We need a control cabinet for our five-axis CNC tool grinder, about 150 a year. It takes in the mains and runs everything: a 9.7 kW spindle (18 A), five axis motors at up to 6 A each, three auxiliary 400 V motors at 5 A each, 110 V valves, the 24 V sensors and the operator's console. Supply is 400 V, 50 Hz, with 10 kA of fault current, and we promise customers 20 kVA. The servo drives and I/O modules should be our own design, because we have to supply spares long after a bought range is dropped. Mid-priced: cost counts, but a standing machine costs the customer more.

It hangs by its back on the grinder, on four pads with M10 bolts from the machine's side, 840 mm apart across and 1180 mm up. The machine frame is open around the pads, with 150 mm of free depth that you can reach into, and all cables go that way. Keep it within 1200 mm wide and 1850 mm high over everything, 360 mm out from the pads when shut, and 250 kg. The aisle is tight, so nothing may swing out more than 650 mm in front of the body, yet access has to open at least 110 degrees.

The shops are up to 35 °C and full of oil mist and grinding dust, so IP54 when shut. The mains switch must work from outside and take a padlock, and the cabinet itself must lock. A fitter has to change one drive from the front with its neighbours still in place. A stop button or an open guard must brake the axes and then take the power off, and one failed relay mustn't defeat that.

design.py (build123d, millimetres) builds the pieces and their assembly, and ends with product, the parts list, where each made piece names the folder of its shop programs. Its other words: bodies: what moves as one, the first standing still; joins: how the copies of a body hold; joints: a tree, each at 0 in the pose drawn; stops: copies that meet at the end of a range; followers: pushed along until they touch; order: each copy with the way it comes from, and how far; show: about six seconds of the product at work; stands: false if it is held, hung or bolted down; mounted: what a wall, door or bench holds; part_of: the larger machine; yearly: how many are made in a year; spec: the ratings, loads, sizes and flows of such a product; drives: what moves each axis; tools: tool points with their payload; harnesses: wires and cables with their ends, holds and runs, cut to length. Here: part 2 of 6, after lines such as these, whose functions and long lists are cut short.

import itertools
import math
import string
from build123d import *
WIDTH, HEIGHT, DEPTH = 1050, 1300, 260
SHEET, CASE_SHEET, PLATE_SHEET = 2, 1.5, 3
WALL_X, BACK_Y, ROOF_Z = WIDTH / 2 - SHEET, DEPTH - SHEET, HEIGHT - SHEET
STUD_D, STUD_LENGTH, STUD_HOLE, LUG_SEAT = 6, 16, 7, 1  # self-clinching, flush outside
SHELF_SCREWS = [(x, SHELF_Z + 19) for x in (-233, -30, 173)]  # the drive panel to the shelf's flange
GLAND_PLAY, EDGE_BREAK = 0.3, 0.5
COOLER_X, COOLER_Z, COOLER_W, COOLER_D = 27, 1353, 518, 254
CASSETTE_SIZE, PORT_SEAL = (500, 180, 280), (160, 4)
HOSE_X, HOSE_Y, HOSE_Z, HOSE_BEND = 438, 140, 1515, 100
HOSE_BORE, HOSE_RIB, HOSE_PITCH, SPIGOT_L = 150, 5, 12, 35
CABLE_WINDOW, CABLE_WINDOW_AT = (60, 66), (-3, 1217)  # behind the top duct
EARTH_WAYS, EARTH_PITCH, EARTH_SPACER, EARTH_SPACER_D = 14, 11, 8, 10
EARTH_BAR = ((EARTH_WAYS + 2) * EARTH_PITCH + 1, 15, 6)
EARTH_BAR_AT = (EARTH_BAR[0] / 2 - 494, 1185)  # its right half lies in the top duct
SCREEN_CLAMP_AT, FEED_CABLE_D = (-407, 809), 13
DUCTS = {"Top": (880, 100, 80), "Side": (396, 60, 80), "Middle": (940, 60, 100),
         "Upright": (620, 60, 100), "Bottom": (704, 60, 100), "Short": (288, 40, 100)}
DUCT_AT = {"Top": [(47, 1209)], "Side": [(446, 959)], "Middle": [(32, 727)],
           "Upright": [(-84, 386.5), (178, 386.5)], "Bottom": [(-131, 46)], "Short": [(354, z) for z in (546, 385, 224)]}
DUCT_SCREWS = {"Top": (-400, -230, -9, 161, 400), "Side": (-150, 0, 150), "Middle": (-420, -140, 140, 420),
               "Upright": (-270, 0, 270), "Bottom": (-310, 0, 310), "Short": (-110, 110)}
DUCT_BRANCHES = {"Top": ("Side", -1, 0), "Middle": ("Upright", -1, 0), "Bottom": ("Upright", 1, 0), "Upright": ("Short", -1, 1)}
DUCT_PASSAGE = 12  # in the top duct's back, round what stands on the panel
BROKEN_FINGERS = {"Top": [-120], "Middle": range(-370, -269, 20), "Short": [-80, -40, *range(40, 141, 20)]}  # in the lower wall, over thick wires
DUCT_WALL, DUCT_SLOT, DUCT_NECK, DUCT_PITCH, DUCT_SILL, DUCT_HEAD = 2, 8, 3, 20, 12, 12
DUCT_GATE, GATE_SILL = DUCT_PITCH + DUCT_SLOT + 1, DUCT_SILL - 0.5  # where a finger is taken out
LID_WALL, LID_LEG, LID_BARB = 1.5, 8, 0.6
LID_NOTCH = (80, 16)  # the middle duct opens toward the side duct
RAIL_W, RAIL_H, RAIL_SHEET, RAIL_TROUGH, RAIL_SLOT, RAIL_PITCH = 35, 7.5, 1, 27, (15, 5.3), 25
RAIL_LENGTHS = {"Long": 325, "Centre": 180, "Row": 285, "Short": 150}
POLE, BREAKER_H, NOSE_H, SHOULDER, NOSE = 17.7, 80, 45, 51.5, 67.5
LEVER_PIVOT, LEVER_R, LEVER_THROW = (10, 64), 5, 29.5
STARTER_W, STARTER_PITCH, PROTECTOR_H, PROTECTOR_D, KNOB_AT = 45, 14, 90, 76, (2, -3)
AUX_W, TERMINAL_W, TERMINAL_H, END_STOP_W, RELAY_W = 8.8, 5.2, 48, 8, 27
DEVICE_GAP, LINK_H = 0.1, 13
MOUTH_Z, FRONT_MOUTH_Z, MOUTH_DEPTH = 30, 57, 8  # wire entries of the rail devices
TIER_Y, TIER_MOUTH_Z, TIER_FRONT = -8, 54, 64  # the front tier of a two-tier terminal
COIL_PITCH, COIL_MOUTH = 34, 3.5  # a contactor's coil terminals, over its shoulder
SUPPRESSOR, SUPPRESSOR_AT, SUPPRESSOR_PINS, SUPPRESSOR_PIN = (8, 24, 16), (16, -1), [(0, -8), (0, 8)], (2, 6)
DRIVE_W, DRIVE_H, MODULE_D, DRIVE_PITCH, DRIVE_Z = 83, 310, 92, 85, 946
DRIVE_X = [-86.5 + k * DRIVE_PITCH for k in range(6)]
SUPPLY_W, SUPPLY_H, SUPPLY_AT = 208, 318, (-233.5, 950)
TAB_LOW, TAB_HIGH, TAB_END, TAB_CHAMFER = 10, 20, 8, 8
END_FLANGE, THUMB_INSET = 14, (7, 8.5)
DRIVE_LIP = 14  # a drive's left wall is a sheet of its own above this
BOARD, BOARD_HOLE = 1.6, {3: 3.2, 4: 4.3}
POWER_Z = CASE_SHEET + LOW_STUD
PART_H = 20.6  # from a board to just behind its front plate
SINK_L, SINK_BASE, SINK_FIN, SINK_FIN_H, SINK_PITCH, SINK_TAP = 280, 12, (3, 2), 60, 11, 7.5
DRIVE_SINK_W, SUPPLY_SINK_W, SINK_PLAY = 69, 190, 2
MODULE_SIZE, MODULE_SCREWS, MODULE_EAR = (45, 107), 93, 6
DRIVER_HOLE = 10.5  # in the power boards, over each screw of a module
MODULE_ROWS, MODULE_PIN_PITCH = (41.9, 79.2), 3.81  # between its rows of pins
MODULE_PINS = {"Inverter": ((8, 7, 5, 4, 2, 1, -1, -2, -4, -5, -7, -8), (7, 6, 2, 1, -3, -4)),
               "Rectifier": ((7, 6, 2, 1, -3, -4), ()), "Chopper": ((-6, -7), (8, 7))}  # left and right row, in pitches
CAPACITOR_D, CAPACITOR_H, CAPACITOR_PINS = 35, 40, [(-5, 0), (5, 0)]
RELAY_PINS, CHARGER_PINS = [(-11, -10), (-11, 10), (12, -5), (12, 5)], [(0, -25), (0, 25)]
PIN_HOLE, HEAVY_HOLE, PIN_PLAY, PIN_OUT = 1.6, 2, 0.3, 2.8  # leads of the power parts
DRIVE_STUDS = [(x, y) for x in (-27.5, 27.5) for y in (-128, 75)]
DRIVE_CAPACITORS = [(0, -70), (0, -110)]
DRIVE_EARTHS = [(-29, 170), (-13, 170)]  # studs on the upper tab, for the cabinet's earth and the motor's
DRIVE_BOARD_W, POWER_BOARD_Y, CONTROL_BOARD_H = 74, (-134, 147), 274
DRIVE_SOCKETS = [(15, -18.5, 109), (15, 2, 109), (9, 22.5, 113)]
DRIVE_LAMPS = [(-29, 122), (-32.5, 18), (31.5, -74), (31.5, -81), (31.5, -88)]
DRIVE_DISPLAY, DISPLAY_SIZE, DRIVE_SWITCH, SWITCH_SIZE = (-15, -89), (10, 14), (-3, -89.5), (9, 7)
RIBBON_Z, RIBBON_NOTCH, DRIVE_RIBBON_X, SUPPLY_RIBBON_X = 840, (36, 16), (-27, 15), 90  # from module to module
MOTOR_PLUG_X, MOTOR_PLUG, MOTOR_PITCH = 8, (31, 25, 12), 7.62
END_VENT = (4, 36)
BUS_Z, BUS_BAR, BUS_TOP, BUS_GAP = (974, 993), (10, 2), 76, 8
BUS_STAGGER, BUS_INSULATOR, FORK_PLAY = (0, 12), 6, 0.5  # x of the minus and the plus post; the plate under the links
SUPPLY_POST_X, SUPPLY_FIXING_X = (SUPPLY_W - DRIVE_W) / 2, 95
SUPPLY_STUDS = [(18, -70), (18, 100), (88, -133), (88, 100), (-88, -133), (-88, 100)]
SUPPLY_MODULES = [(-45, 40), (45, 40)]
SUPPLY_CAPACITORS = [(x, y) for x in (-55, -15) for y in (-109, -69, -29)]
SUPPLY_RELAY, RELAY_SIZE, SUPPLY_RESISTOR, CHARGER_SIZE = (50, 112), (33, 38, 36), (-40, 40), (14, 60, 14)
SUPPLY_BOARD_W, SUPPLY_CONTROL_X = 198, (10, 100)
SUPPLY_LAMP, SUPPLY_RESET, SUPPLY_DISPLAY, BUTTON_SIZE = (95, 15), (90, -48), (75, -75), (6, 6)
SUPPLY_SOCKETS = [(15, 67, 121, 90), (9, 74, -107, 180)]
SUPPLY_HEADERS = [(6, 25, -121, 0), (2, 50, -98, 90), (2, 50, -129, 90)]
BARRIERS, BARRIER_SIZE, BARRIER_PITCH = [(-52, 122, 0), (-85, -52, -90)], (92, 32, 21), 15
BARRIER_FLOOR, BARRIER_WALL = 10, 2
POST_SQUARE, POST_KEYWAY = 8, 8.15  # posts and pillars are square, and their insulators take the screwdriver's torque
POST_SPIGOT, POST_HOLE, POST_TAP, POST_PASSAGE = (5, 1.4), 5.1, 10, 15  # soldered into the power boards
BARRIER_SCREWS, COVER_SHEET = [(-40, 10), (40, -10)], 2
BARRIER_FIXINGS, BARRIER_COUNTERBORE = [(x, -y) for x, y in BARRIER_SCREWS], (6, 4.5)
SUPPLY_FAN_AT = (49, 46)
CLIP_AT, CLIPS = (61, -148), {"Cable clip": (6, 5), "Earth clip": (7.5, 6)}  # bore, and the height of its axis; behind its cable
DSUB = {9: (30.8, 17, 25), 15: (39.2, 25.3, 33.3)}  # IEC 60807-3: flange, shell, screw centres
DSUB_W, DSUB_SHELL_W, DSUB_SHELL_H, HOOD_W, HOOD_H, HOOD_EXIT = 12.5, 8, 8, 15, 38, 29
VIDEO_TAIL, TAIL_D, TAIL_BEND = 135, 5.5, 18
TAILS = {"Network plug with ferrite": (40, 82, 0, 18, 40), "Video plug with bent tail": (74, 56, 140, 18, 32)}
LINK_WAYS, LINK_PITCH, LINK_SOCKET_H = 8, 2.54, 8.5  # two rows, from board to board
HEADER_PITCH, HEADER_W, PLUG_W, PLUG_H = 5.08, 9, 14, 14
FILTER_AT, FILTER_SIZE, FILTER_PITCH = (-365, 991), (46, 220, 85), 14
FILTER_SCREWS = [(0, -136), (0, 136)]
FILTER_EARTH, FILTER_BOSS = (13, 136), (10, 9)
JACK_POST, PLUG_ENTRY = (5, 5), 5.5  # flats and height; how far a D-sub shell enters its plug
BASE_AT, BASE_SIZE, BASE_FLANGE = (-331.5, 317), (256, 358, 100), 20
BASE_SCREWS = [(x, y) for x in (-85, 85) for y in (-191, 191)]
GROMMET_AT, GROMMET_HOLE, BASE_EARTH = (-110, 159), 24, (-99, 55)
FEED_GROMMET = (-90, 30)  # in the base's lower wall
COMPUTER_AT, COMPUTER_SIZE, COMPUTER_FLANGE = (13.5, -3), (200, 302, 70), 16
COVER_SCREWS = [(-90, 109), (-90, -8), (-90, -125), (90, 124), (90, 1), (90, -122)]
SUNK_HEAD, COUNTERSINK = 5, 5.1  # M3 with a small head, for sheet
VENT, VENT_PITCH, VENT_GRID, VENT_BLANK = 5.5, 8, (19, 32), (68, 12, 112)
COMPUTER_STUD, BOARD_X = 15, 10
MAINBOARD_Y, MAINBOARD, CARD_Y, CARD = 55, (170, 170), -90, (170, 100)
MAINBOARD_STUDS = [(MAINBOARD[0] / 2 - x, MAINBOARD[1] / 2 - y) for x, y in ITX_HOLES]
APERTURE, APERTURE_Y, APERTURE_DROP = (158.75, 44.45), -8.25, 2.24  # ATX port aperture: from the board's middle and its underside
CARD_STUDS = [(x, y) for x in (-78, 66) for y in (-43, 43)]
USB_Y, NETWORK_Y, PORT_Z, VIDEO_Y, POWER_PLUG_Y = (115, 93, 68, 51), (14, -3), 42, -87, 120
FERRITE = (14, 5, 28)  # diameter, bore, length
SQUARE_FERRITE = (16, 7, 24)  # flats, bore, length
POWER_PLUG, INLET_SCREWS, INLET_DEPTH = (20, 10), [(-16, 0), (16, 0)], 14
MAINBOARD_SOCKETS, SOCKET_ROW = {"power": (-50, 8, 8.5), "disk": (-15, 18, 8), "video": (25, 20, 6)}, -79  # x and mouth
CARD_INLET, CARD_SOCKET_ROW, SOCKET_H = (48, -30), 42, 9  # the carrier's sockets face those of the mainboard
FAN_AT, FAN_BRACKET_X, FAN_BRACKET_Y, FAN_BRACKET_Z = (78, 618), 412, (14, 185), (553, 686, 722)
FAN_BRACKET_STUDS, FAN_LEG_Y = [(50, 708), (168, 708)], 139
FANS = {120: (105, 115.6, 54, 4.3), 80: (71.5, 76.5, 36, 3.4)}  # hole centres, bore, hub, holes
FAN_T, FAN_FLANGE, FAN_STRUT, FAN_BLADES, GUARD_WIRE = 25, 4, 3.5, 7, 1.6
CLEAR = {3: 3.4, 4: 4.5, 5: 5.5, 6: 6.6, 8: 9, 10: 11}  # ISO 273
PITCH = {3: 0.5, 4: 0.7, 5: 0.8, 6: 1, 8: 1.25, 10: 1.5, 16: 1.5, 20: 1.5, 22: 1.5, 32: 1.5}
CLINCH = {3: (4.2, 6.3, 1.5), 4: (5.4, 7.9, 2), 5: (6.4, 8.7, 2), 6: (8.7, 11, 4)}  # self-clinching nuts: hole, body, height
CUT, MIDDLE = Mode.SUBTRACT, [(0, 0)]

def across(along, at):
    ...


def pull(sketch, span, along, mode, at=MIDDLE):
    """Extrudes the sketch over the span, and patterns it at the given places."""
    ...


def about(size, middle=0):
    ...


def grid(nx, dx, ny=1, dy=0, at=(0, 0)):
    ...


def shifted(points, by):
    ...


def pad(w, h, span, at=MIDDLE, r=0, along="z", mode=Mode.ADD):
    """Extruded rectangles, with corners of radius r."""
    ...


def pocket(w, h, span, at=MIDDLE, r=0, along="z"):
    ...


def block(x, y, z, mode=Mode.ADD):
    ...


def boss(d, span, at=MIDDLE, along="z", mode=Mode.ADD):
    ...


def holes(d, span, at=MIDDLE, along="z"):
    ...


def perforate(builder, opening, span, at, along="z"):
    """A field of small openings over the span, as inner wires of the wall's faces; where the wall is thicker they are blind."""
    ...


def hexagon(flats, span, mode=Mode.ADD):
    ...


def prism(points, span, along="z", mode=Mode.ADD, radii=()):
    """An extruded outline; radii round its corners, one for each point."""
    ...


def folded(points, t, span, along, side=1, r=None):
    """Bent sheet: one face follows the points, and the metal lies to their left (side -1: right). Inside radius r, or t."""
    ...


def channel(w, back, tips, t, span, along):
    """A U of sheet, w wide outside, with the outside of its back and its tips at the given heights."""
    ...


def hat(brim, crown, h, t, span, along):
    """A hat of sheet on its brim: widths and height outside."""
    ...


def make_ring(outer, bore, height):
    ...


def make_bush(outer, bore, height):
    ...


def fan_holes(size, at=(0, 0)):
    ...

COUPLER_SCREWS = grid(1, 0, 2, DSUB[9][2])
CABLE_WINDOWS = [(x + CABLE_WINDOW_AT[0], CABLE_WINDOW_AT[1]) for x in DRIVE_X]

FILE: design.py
def make_port_seal():
    return make_ring(PORT_SEAL[0], HOSE_BORE - 2 * SHEET, PORT_SEAL[1])


def make_hose_spigot():
    return make_ring(HOSE_BORE, HOSE_BORE - 2 * SHEET, SPIGOT_L)


def make_air_hose():
    rise, run, cuff = HOSE_Z - HEIGHT, HOSE_X - COOLER_X - COOLER_W / 2, 20
    with BuildPart() as hose:
        with BuildLine(mode=Mode.PRIVATE) as centre_line:
            FilletPolyline((0, 0, 8), (0, 0, rise), (8 - run, 0, rise), radius=HOSE_BEND)
        path = centre_line.wire()
        count = 2 * round((path.length - 2 * cuff) / HOSE_PITCH)
        stations = [(0, 0), *((cuff + k * (path.length - 2 * cuff) / count, HOSE_RIB * (k % 2)) for k in range(count + 1)), (path.length, 0)]
        planes = [Plane(path @ (s / path.length), (0, 1, 0), path % (s / path.length)) for s, _ in stations]
        inner, outer = ([Edge.make_circle(HOSE_BORE / 2 + rib + wall, plane) for (_, rib), plane in zip(stations, planes)] for wall in (0, 1))
        rings = inner + outer[::-1]
        add(Solid(Shell([Face.make_surface_from_curves(a, b) for a, b in zip(rings, rings[1:] + rings[:1])])), clean=False)
    return hose.part


def make_hose_clip():
    with BuildPart() as clip:
        boss(HOSE_BORE + 3.6, (0, 12))
        pad(22, 11, (0, 12), [(0, HOSE_BORE / 2 + 6)], 3)
        holes(HOSE_BORE + 2, (0, 12))
    return clip.part


# ======== Ducts and rails: along x, backs on z = 0

def duct_slots(kind):
    return [x for x, _ in grid(int(DUCTS[kind][0] // DUCT_PITCH), DUCT_PITCH)]


def slot_levels(kind):
    """The middles of a slot's two eyes, and their length."""
    room = DUCTS[kind][2] - DUCT_SILL - DUCT_HEAD
    return DUCT_SILL + room / 4, DUCT_SILL + 3 * room / 4, room / 2 - 2


def duct_gates(kind):
    """Where branches join a duct: the nearest finger, and the wall."""
    branch, wall, axis = DUCT_BRANCHES.get(kind, (None, 0, 0))
    fingers = [slot + DUCT_PITCH / 2 for slot in duct_slots(kind)]
    return [(min(fingers, key=lambda f: abs(DUCT_AT[kind][0][axis] + f - at[axis])), wall) for at in DUCT_AT.get(branch, [])]


def mirrored(half):
    return half + [(-y, z) for y, z in half[::-1]]


def duct_section(kind):
    _, w, h = DUCTS[kind]
    a, neck, top = w / 2, w / 2 - LID_WALL - LID_BARB, h - LID_WALL
    return mirrored([(a, 0), (a, h - 11), (neck, h - 9), (neck, h - 5), (neck + LID_BARB, h - 5), (neck + LID_BARB, h - 3.5), (neck, top),
                     (neck - DUCT_WALL, top), (neck - DUCT_WALL, h - 10), (a - DUCT_WALL, h - 12), (a - DUCT_WALL, DUCT_WALL)])


def lid_section(kind):
    a = DUCTS[kind][1] / 2
    inner = a - LID_WALL
    return mirrored([(a - LID_BARB, 0), (a, -LID_BARB), (a, -LID_LEG), (inner, -LID_LEG), (inner - LID_BARB, -6), (inner - LID_BARB, -5), (inner, -5), (inner, -LID_WALL)])


def missing_fingers(kind):
    return duct_gates(kind) + [(x, -1) for x in BROKEN_FINGERS.get(kind, [])]


def duct_windows(kind):
    return shifted(CABLE_WINDOWS, [-v for v in DUCT_AT[kind][0]]) if kind == "Top" else []


def duct_passages(kind):
    spacer = grid(2, (EARTH_WAYS + 1) * EARTH_PITCH, at=EARTH_BAR_AT)[1]
    return shifted([spacer, *SHELF_SCREWS], [-v for v in DUCT_AT[kind][0]]) if kind == "Top" else []


def make_duct(kind):
    length, w, h = DUCTS[kind]
    low, high, eye = slot_levels(kind)
    with BuildPart() as duct:
        prism(duct_section(kind), about(length), "x")
        holes(CLEAR[5], (0, DUCT_WALL), [(x, 0) for x in DUCT_SCREWS[kind]])
        if duct_windows(kind):
            pocket(*CABLE_WINDOW, (0, DUCT_WALL), duct_windows(kind), DUCT_SLOT)
            holes(DUCT_PASSAGE, (0, DUCT_WALL), duct_passages(kind))
        for x, wall in missing_fingers(kind):
            pocket(DUCT_GATE, 2 * h, (0, wall * w), [(x, h + GATE_SILL)], DUCT_SLOT / 2, "y")
        with BuildSketch(across("y", -w), mode=Mode.PRIVATE) as slot:
            with Locations((0, low), (0, high)):
                SlotOverall(eye, DUCT_SLOT, rotation=90)
            with Locations((0, (low + h + 1) / 2)):
                Rectangle(DUCT_NECK, h + 1 - low)
        pull(slot, about(2 * w), "y", CUT, [(x, 0) for x in duct_slots(kind)])
    return duct.part


def make_duct_lid(kind):
    length, w, _ = DUCTS[kind]
    with BuildPart() as lid:
        prism(lid_section(kind), about(length), "x")
        if kind == "Middle":
            pocket(2 * LID_NOTCH[0], 2 * LID_NOTCH[1], (-LID_LEG, 0), [(length / 2, w / 2)], DUCT_SLOT / 2)
    return lid.part


def rail_slots(kind):
    return grid(int(RAIL_LENGTHS[kind] // RAIL_PITCH), RAIL_PITCH)


def make_rail(kind):
    a, b, lip = RAIL_W / 2, RAIL_TROUGH / 2, RAIL_H - RAIL_SHEET
    with BuildPart() as rail:  # DIN rail, EN 60715
        folded([(-a, lip), (-b, lip), (-b, 0), (b, 0), (b, lip), (a, lip)], RAIL_SHEET, about(RAIL_LENGTHS[kind]), "x", r=0.8)
        pocket(*RAIL_SLOT, (0, RAIL_SHEET), rail_slots(kind), RAIL_SLOT[1])
    return rail.part


# ======== Rail devices: x along the rail, y up, z from the plate

def rail_body(w, steps):
    """A stepped case (height, front) on a DIN foot for the 35 x 7.5 rail."""
    for h, front in steps:
        pad(h, front - 2, about(w), [(0, front / 2 + 1)], 1, "x")
    pocket(w, RAIL_W - 3, (0, RAIL_H))
    pocket(w, RAIL_W + 0.2, (RAIL_H - 1.2, RAIL_H))


def screw_wells(d, face, at):
    holes(d, (face - 3, face), at)
    pocket(0.7 * d, 0.15 * d, (face - 4, face - 3), at)


def wire_mouths(w, h, xs, z=MOUTH_Z):
    for s in (-1, 1):
        pocket(w, 8, (s * (h / 2 - MOUTH_DEPTH), s * h / 2), [(x, z) for x, _ in xs], along="y")


def make_breaker(poles):
    with BuildPart() as case:
        rail_body(poles * POLE, [(BREAKER_H, SHOULDER), (NOSE_H, NOSE)])
        screw_wells(7.5, SHOULDER, grid(poles, POLE, 2, 62))
        wire_mouths(8, BREAKER_H, grid(poles, POLE))
        holes(2 * LEVER_R + 0.2, about(poles * POLE - 3.8), [LEVER_PIVOT], "x")
        pocket(5, 2.5, (NOSE - 1, NOSE), grid(poles, POLE, at=(0, -11)))  # position flags
        if poles > 1:
            pocket(0.6, NOSE_H, (NOSE - 0.6, NOSE), grid(poles - 1, POLE))
            pocket(0.6, (BREAKER_H - NOSE_H) / 2, (SHOULDER - 0.6, SHOULDER), grid(poles - 1, POLE, 2, (BREAKER_H + NOSE_H) / 2))
    return case.part


def make_breaker_lever(poles):
    with BuildPart() as lever:
        boss(2 * LEVER_R, about(poles * POLE - 4), along="x")
        pad(6, 3, (0, 8), grid(poles, POLE))
        pad(6, 6, about(poles * POLE - 1.5), [(0, 10)], 1.5, "x")
    return lever.part


def make_auxiliary_switch():
    with BuildPart() as case:
        rail_body(AUX_W, [(BREAKER_H, SHOULDER), (NOSE_H, NOSE)])
        screw_wells(6, SHOULDER, grid(1, 0, 2, 56))
        screw_wells(5, NOSE, grid(1, 0, 2, 37))
        pocket(4, 12, (NOSE - 2, NOSE), [(0, 8)])
        wire_mouths(5, BREAKER_H, MIDDLE)
        wire_mouths(5, NOSE_H, MIDDLE, FRONT_MOUTH_Z)
    return case.part


def make_motor_protector():
    with BuildPart() as case:
        rail_body(STARTER_W, [(PROTECTOR_H, SHOULDER), (NOSE_H, PROTECTOR_D)])
        screw_wells(7, SHOULDER, grid(3, STARTER_PITCH, 2, 72))
        wire_mouths(8, PROTECTOR_H, grid(3, STARTER_PITCH))
        holes(8.1, (PROTECTOR_D - 10, PROTECTOR_D), [KNOB_AT])
        holes(9, (PROTECTOR_D - 3, PROTECTOR_D), [(-16, 0)])
        pocket(2.5, 4, (PROTECTOR_D - 3, PROTECTOR_D), [(-15, -16)])  # test slide
    return case.part


def make_protector_knob():
    with BuildPart() as knob:
        pad(7, 28, (0.1, 15), [(0, -2)], 2.5)
        fillet(knob.edges().group_by(Axis.Z)[-1], 1.5)
        boss(22, (0.1, 5))
        boss(8, (-10, 1))
    return knob.part


def make_protector_dial():
    with BuildPart() as dial:
        boss(9, (-3, 0.5))
        pocket(6, 1, (-0.5, 0.5))
    return dial.part


def make_contactor(h, shoulder, front, poles):
    ways = grid(poles, (STARTER_W - 5) / poles)
    with BuildPart() as case:
        rail_body(STARTER_W, [(h, shoulder), (0.5 * h, front)])
        screw_wells(6, shoulder, [(x, s * 0.37 * h) for x, _ in ways for s in (-1, 1)])
        wire_mouths(6, h, ways)
        pocket(10, 9, (front - 3, front), [(6, 0)])  # armature window
        pad(5, 5, (front - 3, front - 0.5), [(6, 0)])
        pocket(16, 8, (front - 0.6, front), [(-11, 0)])
        if poles == 3:
            screw_wells(5, front, grid(2, COIL_PITCH, at=(0, 0.17 * h)))
            pocket(4, 5, (h / 4 - MOUTH_DEPTH, h / 4), grid(2, COIL_PITCH, at=(0, shoulder + COIL_MOUTH)), along="y")
            holes(SUPPRESSOR_PIN[0], (front - SUPPRESSOR_PIN[1], front), shifted(SUPPRESSOR_PINS, SUPPRESSOR_AT))
    return case.part


def make_coil_suppressor():
    with BuildPart() as case:
        pad(*SUPPRESSOR[:2], (0, SUPPRESSOR[2]))
        chamfer(case.edges().group_by(Axis.Z)[-1], 1)
        boss(SUPPRESSOR_PIN[0], (-SUPPRESSOR_PIN[1], 0), SUPPRESSOR_PINS)
    return case.part


def make_contact_block():
    with BuildPart() as case:
        pad(36, 38, (0, 40), r=1.5)
        screw_wells(6, 40, grid(2, 9, 2, 18, (-8, 0)))
        pocket(5, 2.5, (38, 40), [(-8, 0)])
        pocket(5, 22, (16, 19), grid(4, 8.5, at=(0, 22)), along="y")
        pad(16, 8, (-0.6, 0), [(-11, 0)])
    return case.part


def make_relay_socket():
    with BuildPart() as socket:
        rail_body(RELAY_W, [(BREAKER_H, 36)])
        screw_wells(4.5, 36, grid(4, 6.2, 2, 66) + grid(4, 6.2, 2, 48))
        wire_mouths(4, BREAKER_H, grid(4, 6.2))
        pocket(18, 22, (30, 36))
    return socket.part


def make_plug_in_relay():
    with BuildPart() as relay:
        pad(22, 28, (36, 72))
        fillet(relay.edges().group_by(Axis.Z)[-1], 2)
        pad(18, 22, (30, 36))
    return relay.part


def make_terminal():
    with BuildPart() as terminal:
        rail_body(TERMINAL_W, [(TERMINAL_H, 38), (30, 48)])
        holes(3.6, (42, 48), grid(1, 0, 2, 20))
        pocket(TERMINAL_W, 5, (44, 48))  # bridge shaft
        wire_mouths(3.6, TERMINAL_H, MIDDLE)
    return terminal.part


def make_tier_terminal():
    """Both wires come from above: the cabinet's to the rear tier, the grinder's to the front one."""
    with BuildPart() as terminal:
        rail_body(TERMINAL_W, [(TERMINAL_H, 38)])
        prism([(-TERMINAL_H / 2, 30), (TIER_Y + 14, 30), (TIER_Y, 46), (TIER_Y, TIER_FRONT), (-TERMINAL_H / 2, TIER_FRONT)], about(TERMINAL_W), "x")
        for top, mouth, front in ((TERMINAL_H / 2, MOUTH_Z, 38), (TIER_Y, TIER_MOUTH_Z, TIER_FRONT)):
            pocket(3.6, 8, (top - MOUTH_DEPTH, top), [(0, mouth)], along="y")
            holes(3.6, (front - 3, front), [(0, top - 6)])
    return terminal.part


def make_terminal_bridge(ways):
    with BuildPart() as bridge:
        pad(ways * TERMINAL_W, 5, (44, 48))
        screw_wells(3.2, 48.5, grid(ways, TERMINAL_W + DEVICE_GAP))
    return bridge.part


def make_end_stop():
    with BuildPart() as stop:
        rail_body(END_STOP_W, [(44, 22), (30, 36)])
        screw_wells(5, 36, MIDDLE)
    return stop.part


def make_comb_link(w, pins):
    with BuildPart() as link:
        pad(LINK_H, 26, about(w), [(LINK_H / 2, MOUTH_Z)], 2, "x")
        pad(4, 8, (-MOUTH_DEPTH, 0), [(x, MOUTH_Z) for x, _ in pins], along="y")
        pocket(8, 8, (LINK_H - MOUTH_DEPTH, LINK_H), [(x, MOUTH_Z) for x, _ in pins], along="y")
        screw_wells(6, MOUTH_Z + 13, shifted(pins, (0, LINK_H / 2)))
    return link.part


def make_feed_block():
    return make_comb_link(2 * POLE - 2, grid(2, POLE))


def make_pole_feed_block():
    return make_comb_link(POLE - 2, MIDDLE)


def make_protector_link():
    apart = STARTER_W + AUX_W + 2 * DEVICE_GAP
    return make_comb_link(apart + STARTER_W, [p for at in grid(2, apart) for p in grid(3, STARTER_PITCH, at=at)])


# ======== Connectors and indicators: from the face of their board

def d_shell(pins, span, mode=Mode.ADD):
    a, b = DSUB_SHELL_W / 2, DSUB[pins][1] / 2
    prism([(-a, -b), (a, 1.4 - b), (a, b - 1.4), (-a, b)], span, mode=mode, radii=[2] * 4)


def dsub_pins(pins):
    """A female's contacts in the order of IEC 60807-3: from its face, with the long row on top, they count from the right."""
    return grid(1, 0, pins // 2 + 1, 2.77, (-1.4, 0))[::-1] + grid(1, 0, pins // 2, 2.77, (1.4, 0))[::-1]


def make_dsub_socket(pins):
    flange, _, screws = DSUB[pins]
    top = PART_H + DSUB_SHELL_H
    with BuildPart() as socket:
        pad(DSUB_W, flange, (0, PART_H), r=1)
        d_shell(pins, (PART_H, top))
        boss(4.5, (PART_H, PART_H + 2.5), grid(1, 0, 2, screws))
        holes(2.5, (PART_H - 3, top), grid(1, 0, 2, screws))
        pocket(1, 1, (top - 3, top), dsub_pins(pins))
    return socket.part


HOOD_SEAT = PART_H + 2.5


def make_cable_clip(kind):
    bore, axis = CLIPS[kind]
    with BuildPart() as clip:
        pad(9, 14, (0, 1.5), r=1)
        boss(bore + 2, about(5), [(0, axis)], "y")
        holes(bore, about(5), [(0, axis)], "y")
        pocket(2, 5, (axis, 2 * axis))
    return clip.part


def make_video_coupler():
    with BuildPart() as coupler:
        pad(DSUB_W, DSUB[9][0], (0, PART_H), r=1)
        d_shell(9, (-SHEET - JACK_POST[1] - PLUG_ENTRY, HOOD_SEAT + PLUG_ENTRY))
        boss(4.5, (PART_H, HOOD_SEAT), COUPLER_SCREWS)
        holes(3, (0, 6), COUPLER_SCREWS)
    return coupler.part


def make_jack_post():
    flats, height = JACK_POST
    with BuildPart() as post:
        hexagon(flats, (0, height))
        boss(3, (-6, 0))
        holes(2.5, (1, height))  # 4-40 UNC, for the plug's screw
    return post.part


def make_angled_hood(pins):
    a = DSUB[pins][0] / 2
    with BuildPart() as hood:
        prism([(-a, 0), (a, 0), (a, HOOD_H), (a - 20, HOOD_H), (7 - a, 18), (7 - a, 10), (-a, 10)], about(HOOD_W), "x", radii=[0, 0, 2, 2, 0, 0, 1])
        boss(4.5, (10, 14), [(0, -DSUB[pins][2] / 2)])
        pocket(HOOD_W - 5, 10, (HOOD_H - 0.6, HOOD_H), [(0, a - 10)])
        d_shell(pins, (0, PLUG_ENTRY), CUT)
    return hood.part


def make_straight_hood(pins, tail=0):
    """With a tail: the moulded end of a video lead, and its ferrite."""
    a = DSUB[pins][0] / 2 + 1
    with BuildPart() as hood:
        prism(mirrored([(a, 0), (a, 22), (a - 7, 22), (7, HOOD_H - 4)]), about(HOOD_W), "x")
        boss(5, (22, 30), grid(1, 0, 2, DSUB[pins][2]))
        boss(10, (22, HOOD_H))
        d_shell(pins, (0, PLUG_ENTRY), CUT)
        if tail:
            boss(6, (HOOD_H, tail))
            boss(18, (tail - 36, tail))
    return hood.part


def make_header(ways):
    with BuildPart() as header:
        pad(HEADER_W, ways * HEADER_PITCH + 2, (0, HOOD_SEAT))
        pocket(HEADER_W - 2, ways * HEADER_PITCH, (HOOD_SEAT - 8, HOOD_SEAT))
    return header.part


def make_terminal_plug(ways):
    with BuildPart() as plug:
        pad(PLUG_W, ways * HEADER_PITCH, (0, PLUG_H))
        chamfer(plug.edges().filter_by(Axis.Y).group_by(Axis.Z)[-1], 1)
        pad(HEADER_W - 2, ways * HEADER_PITCH, (-8, 0))
        holes(3.2, (PLUG_H - 3, PLUG_H), grid(1, 0, ways, HEADER_PITCH, (-3.5, 0)))
        pocket(3.5, 3.5, (PLUG_H - MOUTH_DEPTH, PLUG_H), grid(1, 0, ways, HEADER_PITCH, (2.5, 0)))
    return plug.part


MOTOR_PINS = grid(4, MOTOR_PITCH, 2, 5, (0, -12))


def make_motor_header():
    w, _, h = MOTOR_PLUG
    with BuildPart() as header:
        block(about(w + 1), (-20, 0), (0, h))
        block(about(w - 1), (-8, 0), (1, h - 1), CUT)
        boss(PIN_HOLE - PIN_PLAY, (-PIN_OUT, 0), MOTOR_PINS)
    return header.part


def make_motor_plug():
    w, length, h = MOTOR_PLUG
    with BuildPart() as plug:
        block(about(w), (0, length), (0, h))
        block(about(w - 1), (-8, 0), (1, h - 1))
        holes(4.5, (h - 2, h), grid(4, MOTOR_PITCH, at=(0, length - 4)))
        pocket(5, 5, (length - MOUTH_DEPTH, length), grid(4, MOTOR_PITCH, at=(0, h / 2)), along="y")
    return plug.part


def make_stacking_header(gap):
    with BuildPart() as header:
        pad(2 * LINK_PITCH, LINK_WAYS * LINK_PITCH, (0, gap - LINK_SOCKET_H))
        pad(0.64, 0.64, (0, gap - 3), grid(2, LINK_PITCH, LINK_WAYS, LINK_PITCH))
    return header.part


def make_stacking_socket():
    with BuildPart() as socket:
        pad(2 * LINK_PITCH, LINK_WAYS * LINK_PITCH, (-LINK_SOCKET_H, 0))
        pocket(0.64, 0.9, (-LINK_SOCKET_H, -2), grid(2, LINK_PITCH, LINK_WAYS, LINK_PITCH))
    return socket.part


def make_display():
    with BuildPart() as display:
        pad(*DISPLAY_SIZE, (0, PART_H + 1.5))
        pocket(4, 0.9, (PART_H + 1.2, PART_H + 1.5), grid(1, 0, 3, 5))
        pocket(0.9, 3.8, (PART_H + 1.2, PART_H + 1.5), grid(2, 5.4, 2, 5))
    return display.part


def make_address_switch():
    with BuildPart() as switch:
        pad(*SWITCH_SIZE, (0, PART_H + 1.5))
        pocket(1.8, 4.5, (PART_H, PART_H + 1.5), grid(2, 3.5))
    return switch.part


def make_lamp():
    with BuildPart() as lamp:
        boss(3, (0, HOOD_SEAT + 1))
        fillet(lamp.edges().sort_by(Axis.Z)[-1], 1.2)
        boss(4.5, (0, PART_H - 2))
    return lamp.part


def make_reset_button():
    with BuildPart() as button:
        pad(*BUTTON_SIZE, (0, 4))
        boss(3, (0, HOOD_SEAT))
    return button.part


def make_fuse_holder():
    with BuildPart() as holder:
        boss(12, (0, HOOD_SEAT + 7))
        pocket(8, 1.2, (HOOD_SEAT + 5.5, HOOD_SEAT + 7))
    return holder.part


RJ45, USB = (11.7, 8), (12, 4.5)  # IEC 60603-7; USB type A


def make_network_socket():
    with BuildPart() as socket:
        pad(16, 14, (0, HOOD_SEAT))
        pocket(*RJ45, (HOOD_SEAT - 12, HOOD_SEAT))
    return socket.part


def make_lead_plug(tongue, length=HOOD_H):
    with BuildPart() as plug:
        pad(14, 10, (0, 0.75 * length), r=2)
        chamfer(plug.edges().group_by(Axis.Z)[-1], 1.5)
        pad(*tongue, (-12, 0))
        boss(6.5, (0, length))
    return plug.part


def make_ferrite():
    d, bore, length = FERRITE
    with BuildPart() as ferrite:
        boss(d, about(length))
        fillet(ferrite.edges().filter_by(GeomType.CIRCLE), 2)
        holes(bore, about(length))
    return ferrite.part


def make_square_ferrite():
    flats, bore, length = SQUARE_FERRITE
    with BuildPart() as ferrite:
        pad(flats, flats, about(length))
        chamfer(ferrite.edges(), 1.5)
        holes(bore, about(length))
    return ferrite.part


def make_ferrite_lead(piece, plug):
    out, aside, turn, d, length = TAILS[piece]
    start = out - TAIL_BEND - 20
    with BuildPart() as tail:
        boss(d, (-aside, length - aside), [(0, out)], "y")
        fillet(tail.edges().filter_by(GeomType.CIRCLE), 3)
        with BuildLine():
            FilletPolyline((0, 0, start), (0, 0, out), (0, 5 - aside, out), radius=TAIL_BEND)
        with BuildSketch(Plane.XY.offset(start)):
            Circle(TAIL_D / 2)
        sweep()
    with BuildPart() as lead:
        add(plug)
        add(tail.part, rotation=(0, 0, turn))
    return lead.part


def connector_windows(span, sockets=(), headers=()):
    for pins, x, y, turn in sockets:
        size = (DSUB_W + 0.5, DSUB[pins][0] + 0.5)
        pocket(*(size[::-1] if turn == 90 else size), span, [(x, y)], 1)
    for ways, x, y, turn in headers:
        size = (HEADER_W + 1, ways * HEADER_PITCH + 3)
        pocket(*(size[::-1] if turn == 90 else size), span, [(x, y)])


# ======== Drives and bus supply

FRONT_SHEET = (MODULE_D - CASE_SHEET, MODULE_D)
DRIVE_POSTS = [(x, z - DRIVE_Z) for x, z in zip(BUS_STAGGER, BUS_Z)]
SUPPLY_BUS = (SUPPLY_POST_X, DRIVE_Z - SUPPLY_AT[1])  # where a drive's posts and insulator lie in the bus supply
SUPPLY_POSTS = shifted(DRIVE_POSTS, SUPPLY_BUS)
BUS_X = [SUPPLY_AT[0] + SUPPLY_POST_X, *DRIVE_X]
BUS_NOTCH = BUS_Z[1] - BUS_Z[0] + BUS_BAR[0] + 2 * BUS_GAP


def thumb_places(w, h):
    return grid(2, w - 2 * THUMB_INSET[0], 2, h - 2 * THUMB_INSET[1])


def fixing_places(h, xs):
    return [(x, y) for x in xs for y in (-h / 2 - TAB_LOW, h / 2 + TAB_HIGH)]


def module_screws(modules):
    return [p for at in modules for p in grid(1, 0, 2, MODULE_SCREWS, at)]


def turned(points, angle, at):
    c, s = math.cos(math.radians(angle)), math.sin(math.radians(angle))
    return [(at[0] + c * x - s * y, at[1] + s * x + c * y) for x, y in points]


SUPPLY_PILLARS = [p for x, y, turn in BARRIERS for p in turned(grid(4, BARRIER_PITCH), turn, (x, y))]
BUS_POST_H, PILLAR_H = BUS_TOP - POWER_Z - BOARD, MODULE_D + BARRIER_FLOOR - POWER_Z - BOARD


def tabbed_back(w, low, high, corner):
    a = w / 2 - 2 * CASE_SHEET
    prism(mirrored([(a - corner, low), (a, low + corner), (a, high - corner), (a - corner, high)]), (0, CASE_SHEET))


def bus_notches(posts, span):
    pocket(BUS_NOTCH, 2 * (MODULE_D - BUS_TOP + BUS_GAP), span, [((posts[0][1] + posts[1][1]) / 2, MODULE_D)], 3, "x")
    pocket(RIBBON_NOTCH[0], 2 * RIBBON_NOTCH[1], span, [(posts[0][1] + RIBBON_Z - BUS_Z[0], MODULE_D)], 3, "x")


def make_module_case(w, h, left_wall, fixing_x, studs, modules, posts, corner, earths=()):
    back, low, high = (0, CASE_SHEET), -h / 2 - TAB_LOW, h / 2 + TAB_HIGH
    with BuildPart() as case:
        folded([(-w / 2, left_wall), (-w / 2, 0), (w / 2, 0), (w / 2, FRONT_SHEET[0])], CASE_SHEET, about(h), "y")
        tabbed_back(w, low - TAB_END, high + TAB_END, corner)
        pocket(CLEAR[5], TAB_END, back, fixing_places(h, fixing_x), CLEAR[5])
        pocket(MODULE_SIZE[0] + 4, MODULE_SIZE[1] + 4, back, modules, 3)
        holes(CLEAR[4], back, studs)
        if earths:
            holes(STUD_D, back, earths)
        bus_notches(posts, (0, w))
    return case.part


def make_drive_case():
    return make_module_case(DRIVE_W, DRIVE_H, DRIVE_LIP, [0], DRIVE_STUDS, MIDDLE, DRIVE_POSTS, TAB_CHAMFER, DRIVE_EARTHS)


def make_drive_side():
    wall = (-DRIVE_W / 2, CASE_SHEET - DRIVE_W / 2)
    with BuildPart() as side:
        block(wall, about(DRIVE_H), (DRIVE_LIP, FRONT_SHEET[0]))
        bus_notches(DRIVE_POSTS, wall)
    return side.part


def make_supply_case():
    return make_module_case(SUPPLY_W, SUPPLY_H, FRONT_SHEET[0], about(2 * SUPPLY_FIXING_X), SUPPLY_STUDS, SUPPLY_MODULES, SUPPLY_POSTS, TAB_CHAMFER / 2)


def module_end(w):
    """The end wall of a case, its outside on y = 0: side flanges to weld, and a front flange for the thumb screws."""
    inner, front = w - 2 * CASE_SHEET, FRONT_SHEET[0]
    flange = (front - CASE_SHEET, front)
    channel(inner, 0, -END_FLANGE, CASE_SHEET, (2 * CASE_SHEET, front - 2 * CASE_SHEET), "z")
    folded([(0, 2 * CASE_SHEET), (0, front), (-END_FLANGE, front)], CASE_SHEET, about(inner - 4 * CASE_SHEET), "x")
    block(about(inner - 1), (-END_FLANGE, -2.5 * CASE_SHEET), flange)
    holes(3, flange, grid(2, w - 2 * THUMB_INSET[0], at=(0, -THUMB_INSET[1])))


def make_drive_end():
    w, _, h = MOTOR_PLUG
    with BuildPart() as end:
        module_end(DRIVE_W)
        pocket(w + 2, h + 2, (-CASE_SHEET, 0), [(MOTOR_PLUG_X, POWER_Z + BOARD + h / 2)], 1, "y")
        pocket(*END_VENT, (-CASE_SHEET, 0), grid(8, 2 * END_VENT[0], at=(0, 58)), 2, "y")
    return end.part


def make_supply_top():
    with BuildPart() as end:
        module_end(SUPPLY_W)
        pocket(*END_VENT, (-CASE_SHEET, 0), grid(23, 2 * END_VENT[0], at=(0, 58)), 2, "y")
    return end.part


def make_supply_bottom():
    with BuildPart() as end:
        module_end(SUPPLY_W)
        fan = (-SUPPLY_FAN_AT[0], SUPPLY_FAN_AT[1])
        holes(FANS[80][1] - 4.5, (-CASE_SHEET, 0), [fan], "y")
        holes(3, (-CASE_SHEET, 0), fan_holes(80, fan), "y")
    return end.part


def make_drive_front():
    with BuildPart() as front:
        pad(DRIVE_W, DRIVE_H, FRONT_SHEET, r=1)
        holes(CLEAR[3], FRONT_SHEET, thumb_places(DRIVE_W, DRIVE_H) + DRIVE_LAMPS)
        connector_windows(FRONT_SHEET, [(*socket, 0) for socket in DRIVE_SOCKETS])
        pocket(DISPLAY_SIZE[0] + 0.6, DISPLAY_SIZE[1] + 0.6, FRONT_SHEET, [DRIVE_DISPLAY])
        pocket(SWITCH_SIZE[0] + 0.6, SWITCH_SIZE[1] + 0.6, FRONT_SHEET, [DRIVE_SWITCH])
    return front.part


def make_supply_front():
    with BuildPart() as front:
        pad(SUPPLY_W, SUPPLY_H, FRONT_SHEET, r=1)
        holes(CLEAR[3], FRONT_SHEET, thumb_places(SUPPLY_W, SUPPLY_H) + [SUPPLY_LAMP, SUPPLY_RESET])
        connector_windows(FRONT_SHEET, SUPPLY_SOCKETS, SUPPLY_HEADERS)
        pocket(DISPLAY_SIZE[0] + 0.6, DISPLAY_SIZE[1] + 0.6, FRONT_SHEET, [SUPPLY_DISPLAY])
        for x, y, turn in BARRIERS:
            size = (3 * BARRIER_PITCH + POST_SQUARE + 2 * BUS_GAP, POST_SQUARE + 2 * BUS_GAP)
            pocket(*(size[::-1] if turn else size), FRONT_SHEET, [(x, y)], 1)
            holes(3, FRONT_SHEET, turned(BARRIER_SCREWS, turn, (x, y)))
            holes(CLINCH[3][0], FRONT_SHEET, turned(BARRIER_FIXINGS, turn, (x, y)))
    return front.part


def sink_section(w):
    root, tip = SINK_FIN
    foot, crest = -SINK_BASE, -SINK_BASE - SINK_FIN_H
    fins = [p for x, _ in grid(int(w // SINK_PITCH) + 1, SINK_PITCH)
            for p in ((x - root / 2, foot), (x - tip / 2, crest), (x + tip / 2, crest), (x + root / 2, foot))]
    return [(-w / 2, 0), *fins, (w / 2, 0)]


def make_heat_sink(w, studs, modules):
    with BuildPart() as sink:
        prism(sink_section(w), about(SINK_L), "y")
        for thread, places in ((4, studs), (5, module_screws(modules))):
            holes(thread, (-SINK_TAP, 0), places)
            holes(thread - PITCH[thread], (-SINK_TAP - 1.5, 0), places)
    return sink.part


def make_drive_heat_sink():
    return make_heat_sink(DRIVE_SINK_W, DRIVE_STUDS, MIDDLE)


def make_supply_heat_sink():
    return make_heat_sink(SUPPLY_SINK_W, SUPPLY_STUDS, SUPPLY_MODULES)


def module_pins(kind):
    """The left row, the right row, and four pins at each end."""
    rows = [(side * MODULE_ROWS[0] / 2, k * MODULE_PIN_PITCH) for side, row in zip((-1, 1), MODULE_PINS[kind]) for k in row]
    return rows + [(k * MODULE_PIN_PITCH, y) for y in about(MODULE_ROWS[1]) for k in (-3, -2, 2, 3)]


def make_power_module(kind):
    with BuildPart() as module:
        pad(*MODULE_SIZE, (0, POWER_Z), r=3)
        pocket(MODULE_ROWS[0] - 3, MODULE_ROWS[1] - 3, (POWER_Z - 3.5, POWER_Z), r=1)  # the pins stand in the frame round the lid
        pocket(14, 24, (MODULE_EAR, POWER_Z), grid(1, 0, 2, MODULE_SIZE[1]), 6)
        holes(CLEAR[5], (0, MODULE_EAR), module_screws(MIDDLE))
        boss(PIN_HOLE - PIN_PLAY, (POWER_Z, POWER_Z + PIN_OUT), module_pins(kind))
    return module.part


def make_board(x, y, *drillings):
    with BuildPart() as board:
        block(x, y, (0, BOARD))
        fillet(board.edges().filter_by(Axis.Z), 2)
        for d, places in drillings:
            holes(d, (0, BOARD), places)
    return board.part


def make_drive_power_board():
    return make_board(about(DRIVE_BOARD_W), POWER_BOARD_Y, (BOARD_HOLE[4], DRIVE_STUDS), (POST_HOLE, DRIVE_POSTS), (DRIVER_HOLE, module_screws(MIDDLE)),
                      (PIN_HOLE, module_pins("Inverter") + shifted(MOTOR_PINS, (MOTOR_PLUG_X, POWER_BOARD_Y[1]))),
                      (HEAVY_HOLE, [p for at in DRIVE_CAPACITORS for p in turned(CAPACITOR_PINS, -90, at)]))


def make_drive_control_board():
    return make_board(about(DRIVE_BOARD_W), about(CONTROL_BOARD_H), (BOARD_HOLE[4], DRIVE_STUDS), (POST_PASSAGE, DRIVE_POSTS))

def make_supply_power_board():
    cans = [p for at in SUPPLY_CAPACITORS for p in shifted(CAPACITOR_PINS, at)]
    return make_board(about(SUPPLY_BOARD_W), about(SINK_L), (BOARD_HOLE[4], SUPPLY_STUDS), (POST_HOLE, SUPPLY_POSTS + SUPPLY_PILLARS),
                      (DRIVER_HOLE, module_screws(SUPPLY_MODULES)),
                      (PIN_HOLE, [p for kind, at in zip(("Rectifier", "Chopper"), SUPPLY_MODULES) for p in shifted(module_pins(kind), at)]),
                      (HEAVY_HOLE, cans + shifted(RELAY_PINS, SUPPLY_RELAY) + shifted(CHARGER_PINS, SUPPLY_RESISTOR)))


def make_supply_control_board():
    return make_board(SUPPLY_CONTROL_X, about(SINK_L), (BOARD_HOLE[4], SUPPLY_STUDS[:4]), (POST_PASSAGE, SUPPLY_POSTS))


def make_capacitor():
    with BuildPart() as can:
        boss(CAPACITOR_D, (0, CAPACITOR_H))
        fillet(can.edges().sort_by(Axis.Z)[-1], 1.5)
        holes(CAPACITOR_D - 8, (CAPACITOR_H - 0.4, CAPACITOR_H))
        boss(HEAVY_HOLE - PIN_PLAY, (-PIN_OUT, 0), CAPACITOR_PINS)
    return can.part


def make_brick(size, pins):
    with BuildPart() as brick:
        pad(*size[:2], (0, size[2]), r=1.5)
        boss(HEAVY_HOLE - PIN_PLAY, (-PIN_OUT, 0), pins)
    return brick.part


def make_post(top, thread):
    with BuildPart() as post:
        pad(POST_SQUARE, POST_SQUARE, (0, top))
        boss(POST_SPIGOT[0], (-POST_SPIGOT[1], 0))
        holes(thread, (top - POST_TAP, top))
        holes(thread - PITCH[thread], (top - POST_TAP - 2, top))
    return post.part


def make_bus_post():
    return make_post(BUS_POST_H, 4)


def make_terminal_pillar():
    return make_post(PILLAR_H, 5)


def make_bus_bar():
    """A link from one module to the next. Its ends are forks: it slides out from under the neighbour's slackened screw."""
    w, t = BUS_BAR
    with BuildPart() as bar:
        pad(DRIVE_PITCH + w, w, (0, t), r=1)
        pocket(w + CLEAR[4] + 2 * FORK_PLAY, CLEAR[4], (0, t), grid(2, DRIVE_PITCH + w), CLEAR[4])
    return bar.part


def make_bus_spacer():
    return make_ring(BUS_BAR[0], CLEAR[4], BUS_BAR[1])


def make_bus_insulator():
    """It covers the control board under the links, and keys the posts; its ends lie in the notches of the case."""
    plate, middle = (0, BUS_INSULATOR), sum(BUS_Z) / 2 - DRIVE_Z
    x, y = DRIVE_LAMPS[1]
    with BuildPart() as insulator:
        pad(DRIVE_W, BUS_NOTCH - 0.4, plate, [(0, middle)], 1)
        pocket(POST_KEYWAY, POST_KEYWAY, plate, DRIVE_POSTS)
        pocket(5, 15, plate, grid(2, 2 * x, at=(0, y - 4)), 5)  # round the bus lamp
    return insulator.part


def make_bus_end_shield():
    with BuildPart() as shield:
        pad(36, BUS_NOTCH + 20, (0, 0.5), r=2)
    return shield.part


def make_barrier_block():
    w, h, d = BARRIER_SIZE
    with BuildPart() as barrier:
        pad(w, h, (0, d), r=1.5)
        pocket(BARRIER_PITCH - BARRIER_WALL, h, (BARRIER_FLOOR - EDGE_BREAK, d), grid(4, BARRIER_PITCH))
        pocket(POST_KEYWAY, POST_KEYWAY, (0, d), grid(4, BARRIER_PITCH))
        holes(CLEAR[3], (0, d), BARRIER_SCREWS + BARRIER_FIXINGS)
        holes(BARRIER_COUNTERBORE[0], (d - BARRIER_COUNTERBORE[1], d), BARRIER_FIXINGS)
    return barrier.part


def make_barrier_cover():
    with BuildPart() as cover:
        pad(*BARRIER_SIZE[:2], (0, COVER_SHEET), r=2)
        holes(CLEAR[3], (0, COVER_SHEET), BARRIER_SCREWS)
    return cover.part


def make_mains_filter():
    w, h, d = FILTER_SIZE
    with BuildPart() as case:
        pad(w, d, about(h), [(0, d / 2)], 1.5, "y")
        pad(w - 4, 2 * FILTER_SCREWS[1][1] + 14, (0, CASE_SHEET), r=4)
        holes(CLEAR[5], (0, CASE_SHEET), FILTER_SCREWS)
        boss(FILTER_BOSS[0], (0, FILTER_BOSS[1]), [FILTER_EARTH])
        holes(5, (0, FILTER_BOSS[1]), [FILTER_EARTH])
        pad(FILTER_PITCH - 1, h + 36, (d - 34, d - 8), grid(3, FILTER_PITCH), 1.5)
        screw_wells(7, d - 8, grid(3, FILTER_PITCH, 2, h + 22))
        for s in (-1, 1):
            pocket(8, 8, (s * (h / 2 + 18 - MOUTH_DEPTH), s * (h / 2 + 18)), grid(3, FILTER_PITCH, at=(0, d - 24)), along="y")
        holes(4, (d - 1, d), grid(1, 0, 3, 100, (-17, 0)))  # rivets
    return case.part


def make_earth_bar():
    length, w, t = EARTH_BAR
    with BuildPart() as bar:
        pad(length, w, (0, t))
        holes(CLEAR[5], (0, t), grid(2, (EARTH_WAYS + 1) * EARTH_PITCH))
        holes(5, (0, t), grid(EARTH_WAYS, EARTH_PITCH))
    return bar.part


def make_earth_bar_spacer():
    return make_bush(EARTH_SPACER_D, CLEAR[5], EARTH_SPACER)


def make_screen_clamp():
    crown = FEED_CABLE_D + 2 * CASE_SHEET
    with BuildPart() as clamp:
        hat(crown + 30, crown, FEED_CABLE_D + CASE_SHEET, CASE_SHEET, about(14), "x")
        holes(CLEAR[5], (0, CASE_SHEET), grid(1, 0, 2, crown + 18))
    return clamp.part


# ======== Fans: the outlet on z = 0

def make_fan_frame(size):
    pitch, bore, hub, hole = FANS[size]
    with BuildPart() as frame:
        for z in (0, FAN_T - FAN_FLANGE):
            pad(size, size, (z, z + FAN_FLANGE), r=0.4 * (size - pitch))
        boss(size - 0.4, (0, FAN_T))
        boss(hole + 3, (0, FAN_T), fan_holes(size))
        holes(bore, (0, FAN_T))
        boss(hub, (0, FAN_STRUT))
        pad(bore + 1, 4.5, (0, FAN_STRUT))
        pad(4.5, bore + 1, (0, FAN_STRUT))
        boss(8, (0, FAN_T - 6))
        holes(hole, (0, FAN_T), fan_holes(size))
    return frame.part


def make_fan_rotor(size):
    _, bore, hub, _ = FANS[size]
    low, high = FAN_STRUT + 0.5, FAN_T - 1
    with BuildPart() as blade:
        for z, turn in ((low + 1, -18), (high - 2.5, 18)):
            with BuildSketch(Plane.XY.offset(z).rotated((0, 0, turn))):
                with Locations(((hub + bore) / 4 - 1.5, 0)):
                    Rectangle((bore - hub) / 2, 2.4)
        loft()
    with BuildPart() as rotor:
        boss(hub, (low, high))
        fillet(rotor.edges().sort_by(Axis.Z)[-1], 2)
        with PolarLocations(0, FAN_BLADES):
            add(blade.part)
        holes(8.1, (low, FAN_T - 6))
    return rotor.part


def make_fan_guard(size):
    pitch, bore, _, hole = FANS[size]
    with BuildPart() as guard:
        with BuildSketch():
            for turn in (-45, 45):
                Rectangle(pitch * math.sqrt(2), 2 * GUARD_WIRE, rotation=turn)
            with Locations(*fan_holes(size)):
                Circle(hole / 2 + 2)
                Circle(hole / 2, mode=CUT)
        extrude(amount=GUARD_WIRE)
        with BuildSketch(Plane.XY.offset(GUARD_WIRE)):
            for r in range(int(bore / 2), 8, -7):
                Circle(r)
                Circle(r - GUARD_WIRE, mode=CUT)
        extrude(amount=GUARD_WIRE)
    return guard.part


def make_fan_bracket():
    low, top, high = FAN_BRACKET_Z
    leg = (FAN_BRACKET_X, FAN_BRACKET_X + SHEET)
    with BuildPart() as bracket:
        folded([(WALL_X - SHEET, high), (WALL_X - SHEET, top), (FAN_BRACKET_X, top), (FAN_BRACKET_X, low)], SHEET, FAN_BRACKET_Y, "y")
        block(leg, (FAN_LEG_Y, DEPTH), (low, top - 20), CUT)
        holes(FANS[120][1], leg, [FAN_AT], "x")  # the inner guard's rings lie in it
        holes(4, leg, fan_holes(120, FAN_AT), "x")
        holes(STUD_HOLE, (WALL_X - SHEET, WALL_X), FAN_BRACKET_STUDS, "x")
    return bracket.part


# ======== Computer

COMPUTER_STUDS = shifted(MAINBOARD_STUDS, (BOARD_X, MAINBOARD_Y)) + shifted(CARD_STUDS, (BOARD_X, CARD_Y))
COMPUTER_BOARD_Z = CASE_SHEET + COMPUTER_STUD
PORT_X, APERTURE_AT = COMPUTER_SIZE[0] / 2 - 2, [(APERTURE_Y, APERTURE[1] / 2 - APERTURE_DROP)]


def make_computer_base():
    w, h, d = BASE_SIZE
    face = (d - CASE_SHEET, d)
    with BuildPart() as base:
        hat(h + 2 * BASE_FLANGE, h, d, CASE_SHEET, about(w - 4 * CASE_SHEET), "x")
        channel(w, d, 0.5, CASE_SHEET, about(h - 4 * CASE_SHEET), "y")
        holes(CLEAR[5], (0, CASE_SHEET), BASE_SCREWS)
        holes(3, face, shifted(COMPUTER_STUDS, COMPUTER_AT))
        holes(GROMMET_HOLE, face, [GROMMET_AT])
        holes(GROMMET_HOLE, (-h / 2, CASE_SHEET - h / 2), [FEED_GROMMET], "y")
        holes(STUD_D, (w / 2 - CASE_SHEET, w / 2), [BASE_EARTH], "x")
        for y in (-h / 2, h / 2 - CASE_SHEET):
            perforate(base, Wire.make_rect(VENT, VENT), (y, y + CASE_SHEET), grid(15, VENT_PITCH, 6, VENT_PITCH, (0, d / 2 - 6)), "y")
    return base.part


def make_computer_case():
    w, h, d = COMPUTER_SIZE
    a, top = w / 2, d - CASE_SHEET
    right, left = (a - CASE_SHEET, a), (-a, CASE_SHEET - a)
    with BuildPart() as case:
        folded([(COMPUTER_FLANGE - a, top), (-a, top), (-a, 0), (a, 0), (a, top), (a - COMPUTER_FLANGE, top)], CASE_SHEET, about(h - 4 * CASE_SHEET), "y")
        holes(3, (top - CASE_SHEET, top), COVER_SCREWS)
        holes(8, (top - CASE_SHEET, top), COMPUTER_STUDS[:1])  # for the screwdriver
        holes(CLEAR[3], (0, CASE_SHEET), COMPUTER_STUDS)
        pocket(*APERTURE, right, shifted(APERTURE_AT, (MAINBOARD_Y, COMPUTER_BOARD_Z)), along="x")
        pocket(DSUB[9][0] + 1, DSUB_W + 1, right, [(VIDEO_Y, COMPUTER_BOARD_Z + BOARD + DSUB_W / 2)], 1, "x")
        pocket(POWER_PLUG[0] + 0.6, POWER_PLUG[1] + 0.6, left, [(POWER_PLUG_Y, PORT_Z)], along="x")
        holes(CLEAR[3], left, shifted(INLET_SCREWS, (POWER_PLUG_Y, PORT_Z)), "x")
    return case.part


def make_computer_cover(sunk=True):
    w, h, d = COMPUTER_SIZE
    face, (half, low, high) = (d - CASE_SHEET, d), VENT_BLANK
    vents = [(x, y) for x, y in grid(VENT_GRID[0], VENT_PITCH, VENT_GRID[1], VENT_PITCH) if abs(x) > half or not low < y < high]
    with BuildPart() as cover:
        channel(h, d, 0.5, CASE_SHEET, about(w), "x")
        holes(CLEAR[3], face, COVER_SCREWS)
        if sunk:
            with Locations(*[(x, y, d) for x, y in COVER_SCREWS]):
                CounterSinkHole(CLEAR[3] / 2, COUNTERSINK / 2, CASE_SHEET, 90)
        holes(3, (0, h), [(0, d / 2 + 4)], "y")
        for y in (-h / 2, h / 2 - CASE_SHEET):
            perforate(cover, Wire.make_rect(VENT, VENT), (y, y + CASE_SHEET), grid(7, VENT_PITCH, 6, VENT_PITCH, (-55, d / 2 - 2)), "y")
        perforate(cover, Wire.make_rect(VENT, VENT), face, vents)
    return cover.part


def board_socket(name, y):
    x, w, h = MAINBOARD_SOCKETS[name]
    pad(w + 2, h + 2, (BOARD, BOARD + SOCKET_H), [(x, y)])
    pocket(w, h, (BOARD + 2, BOARD + SOCKET_H), [(x, y)])
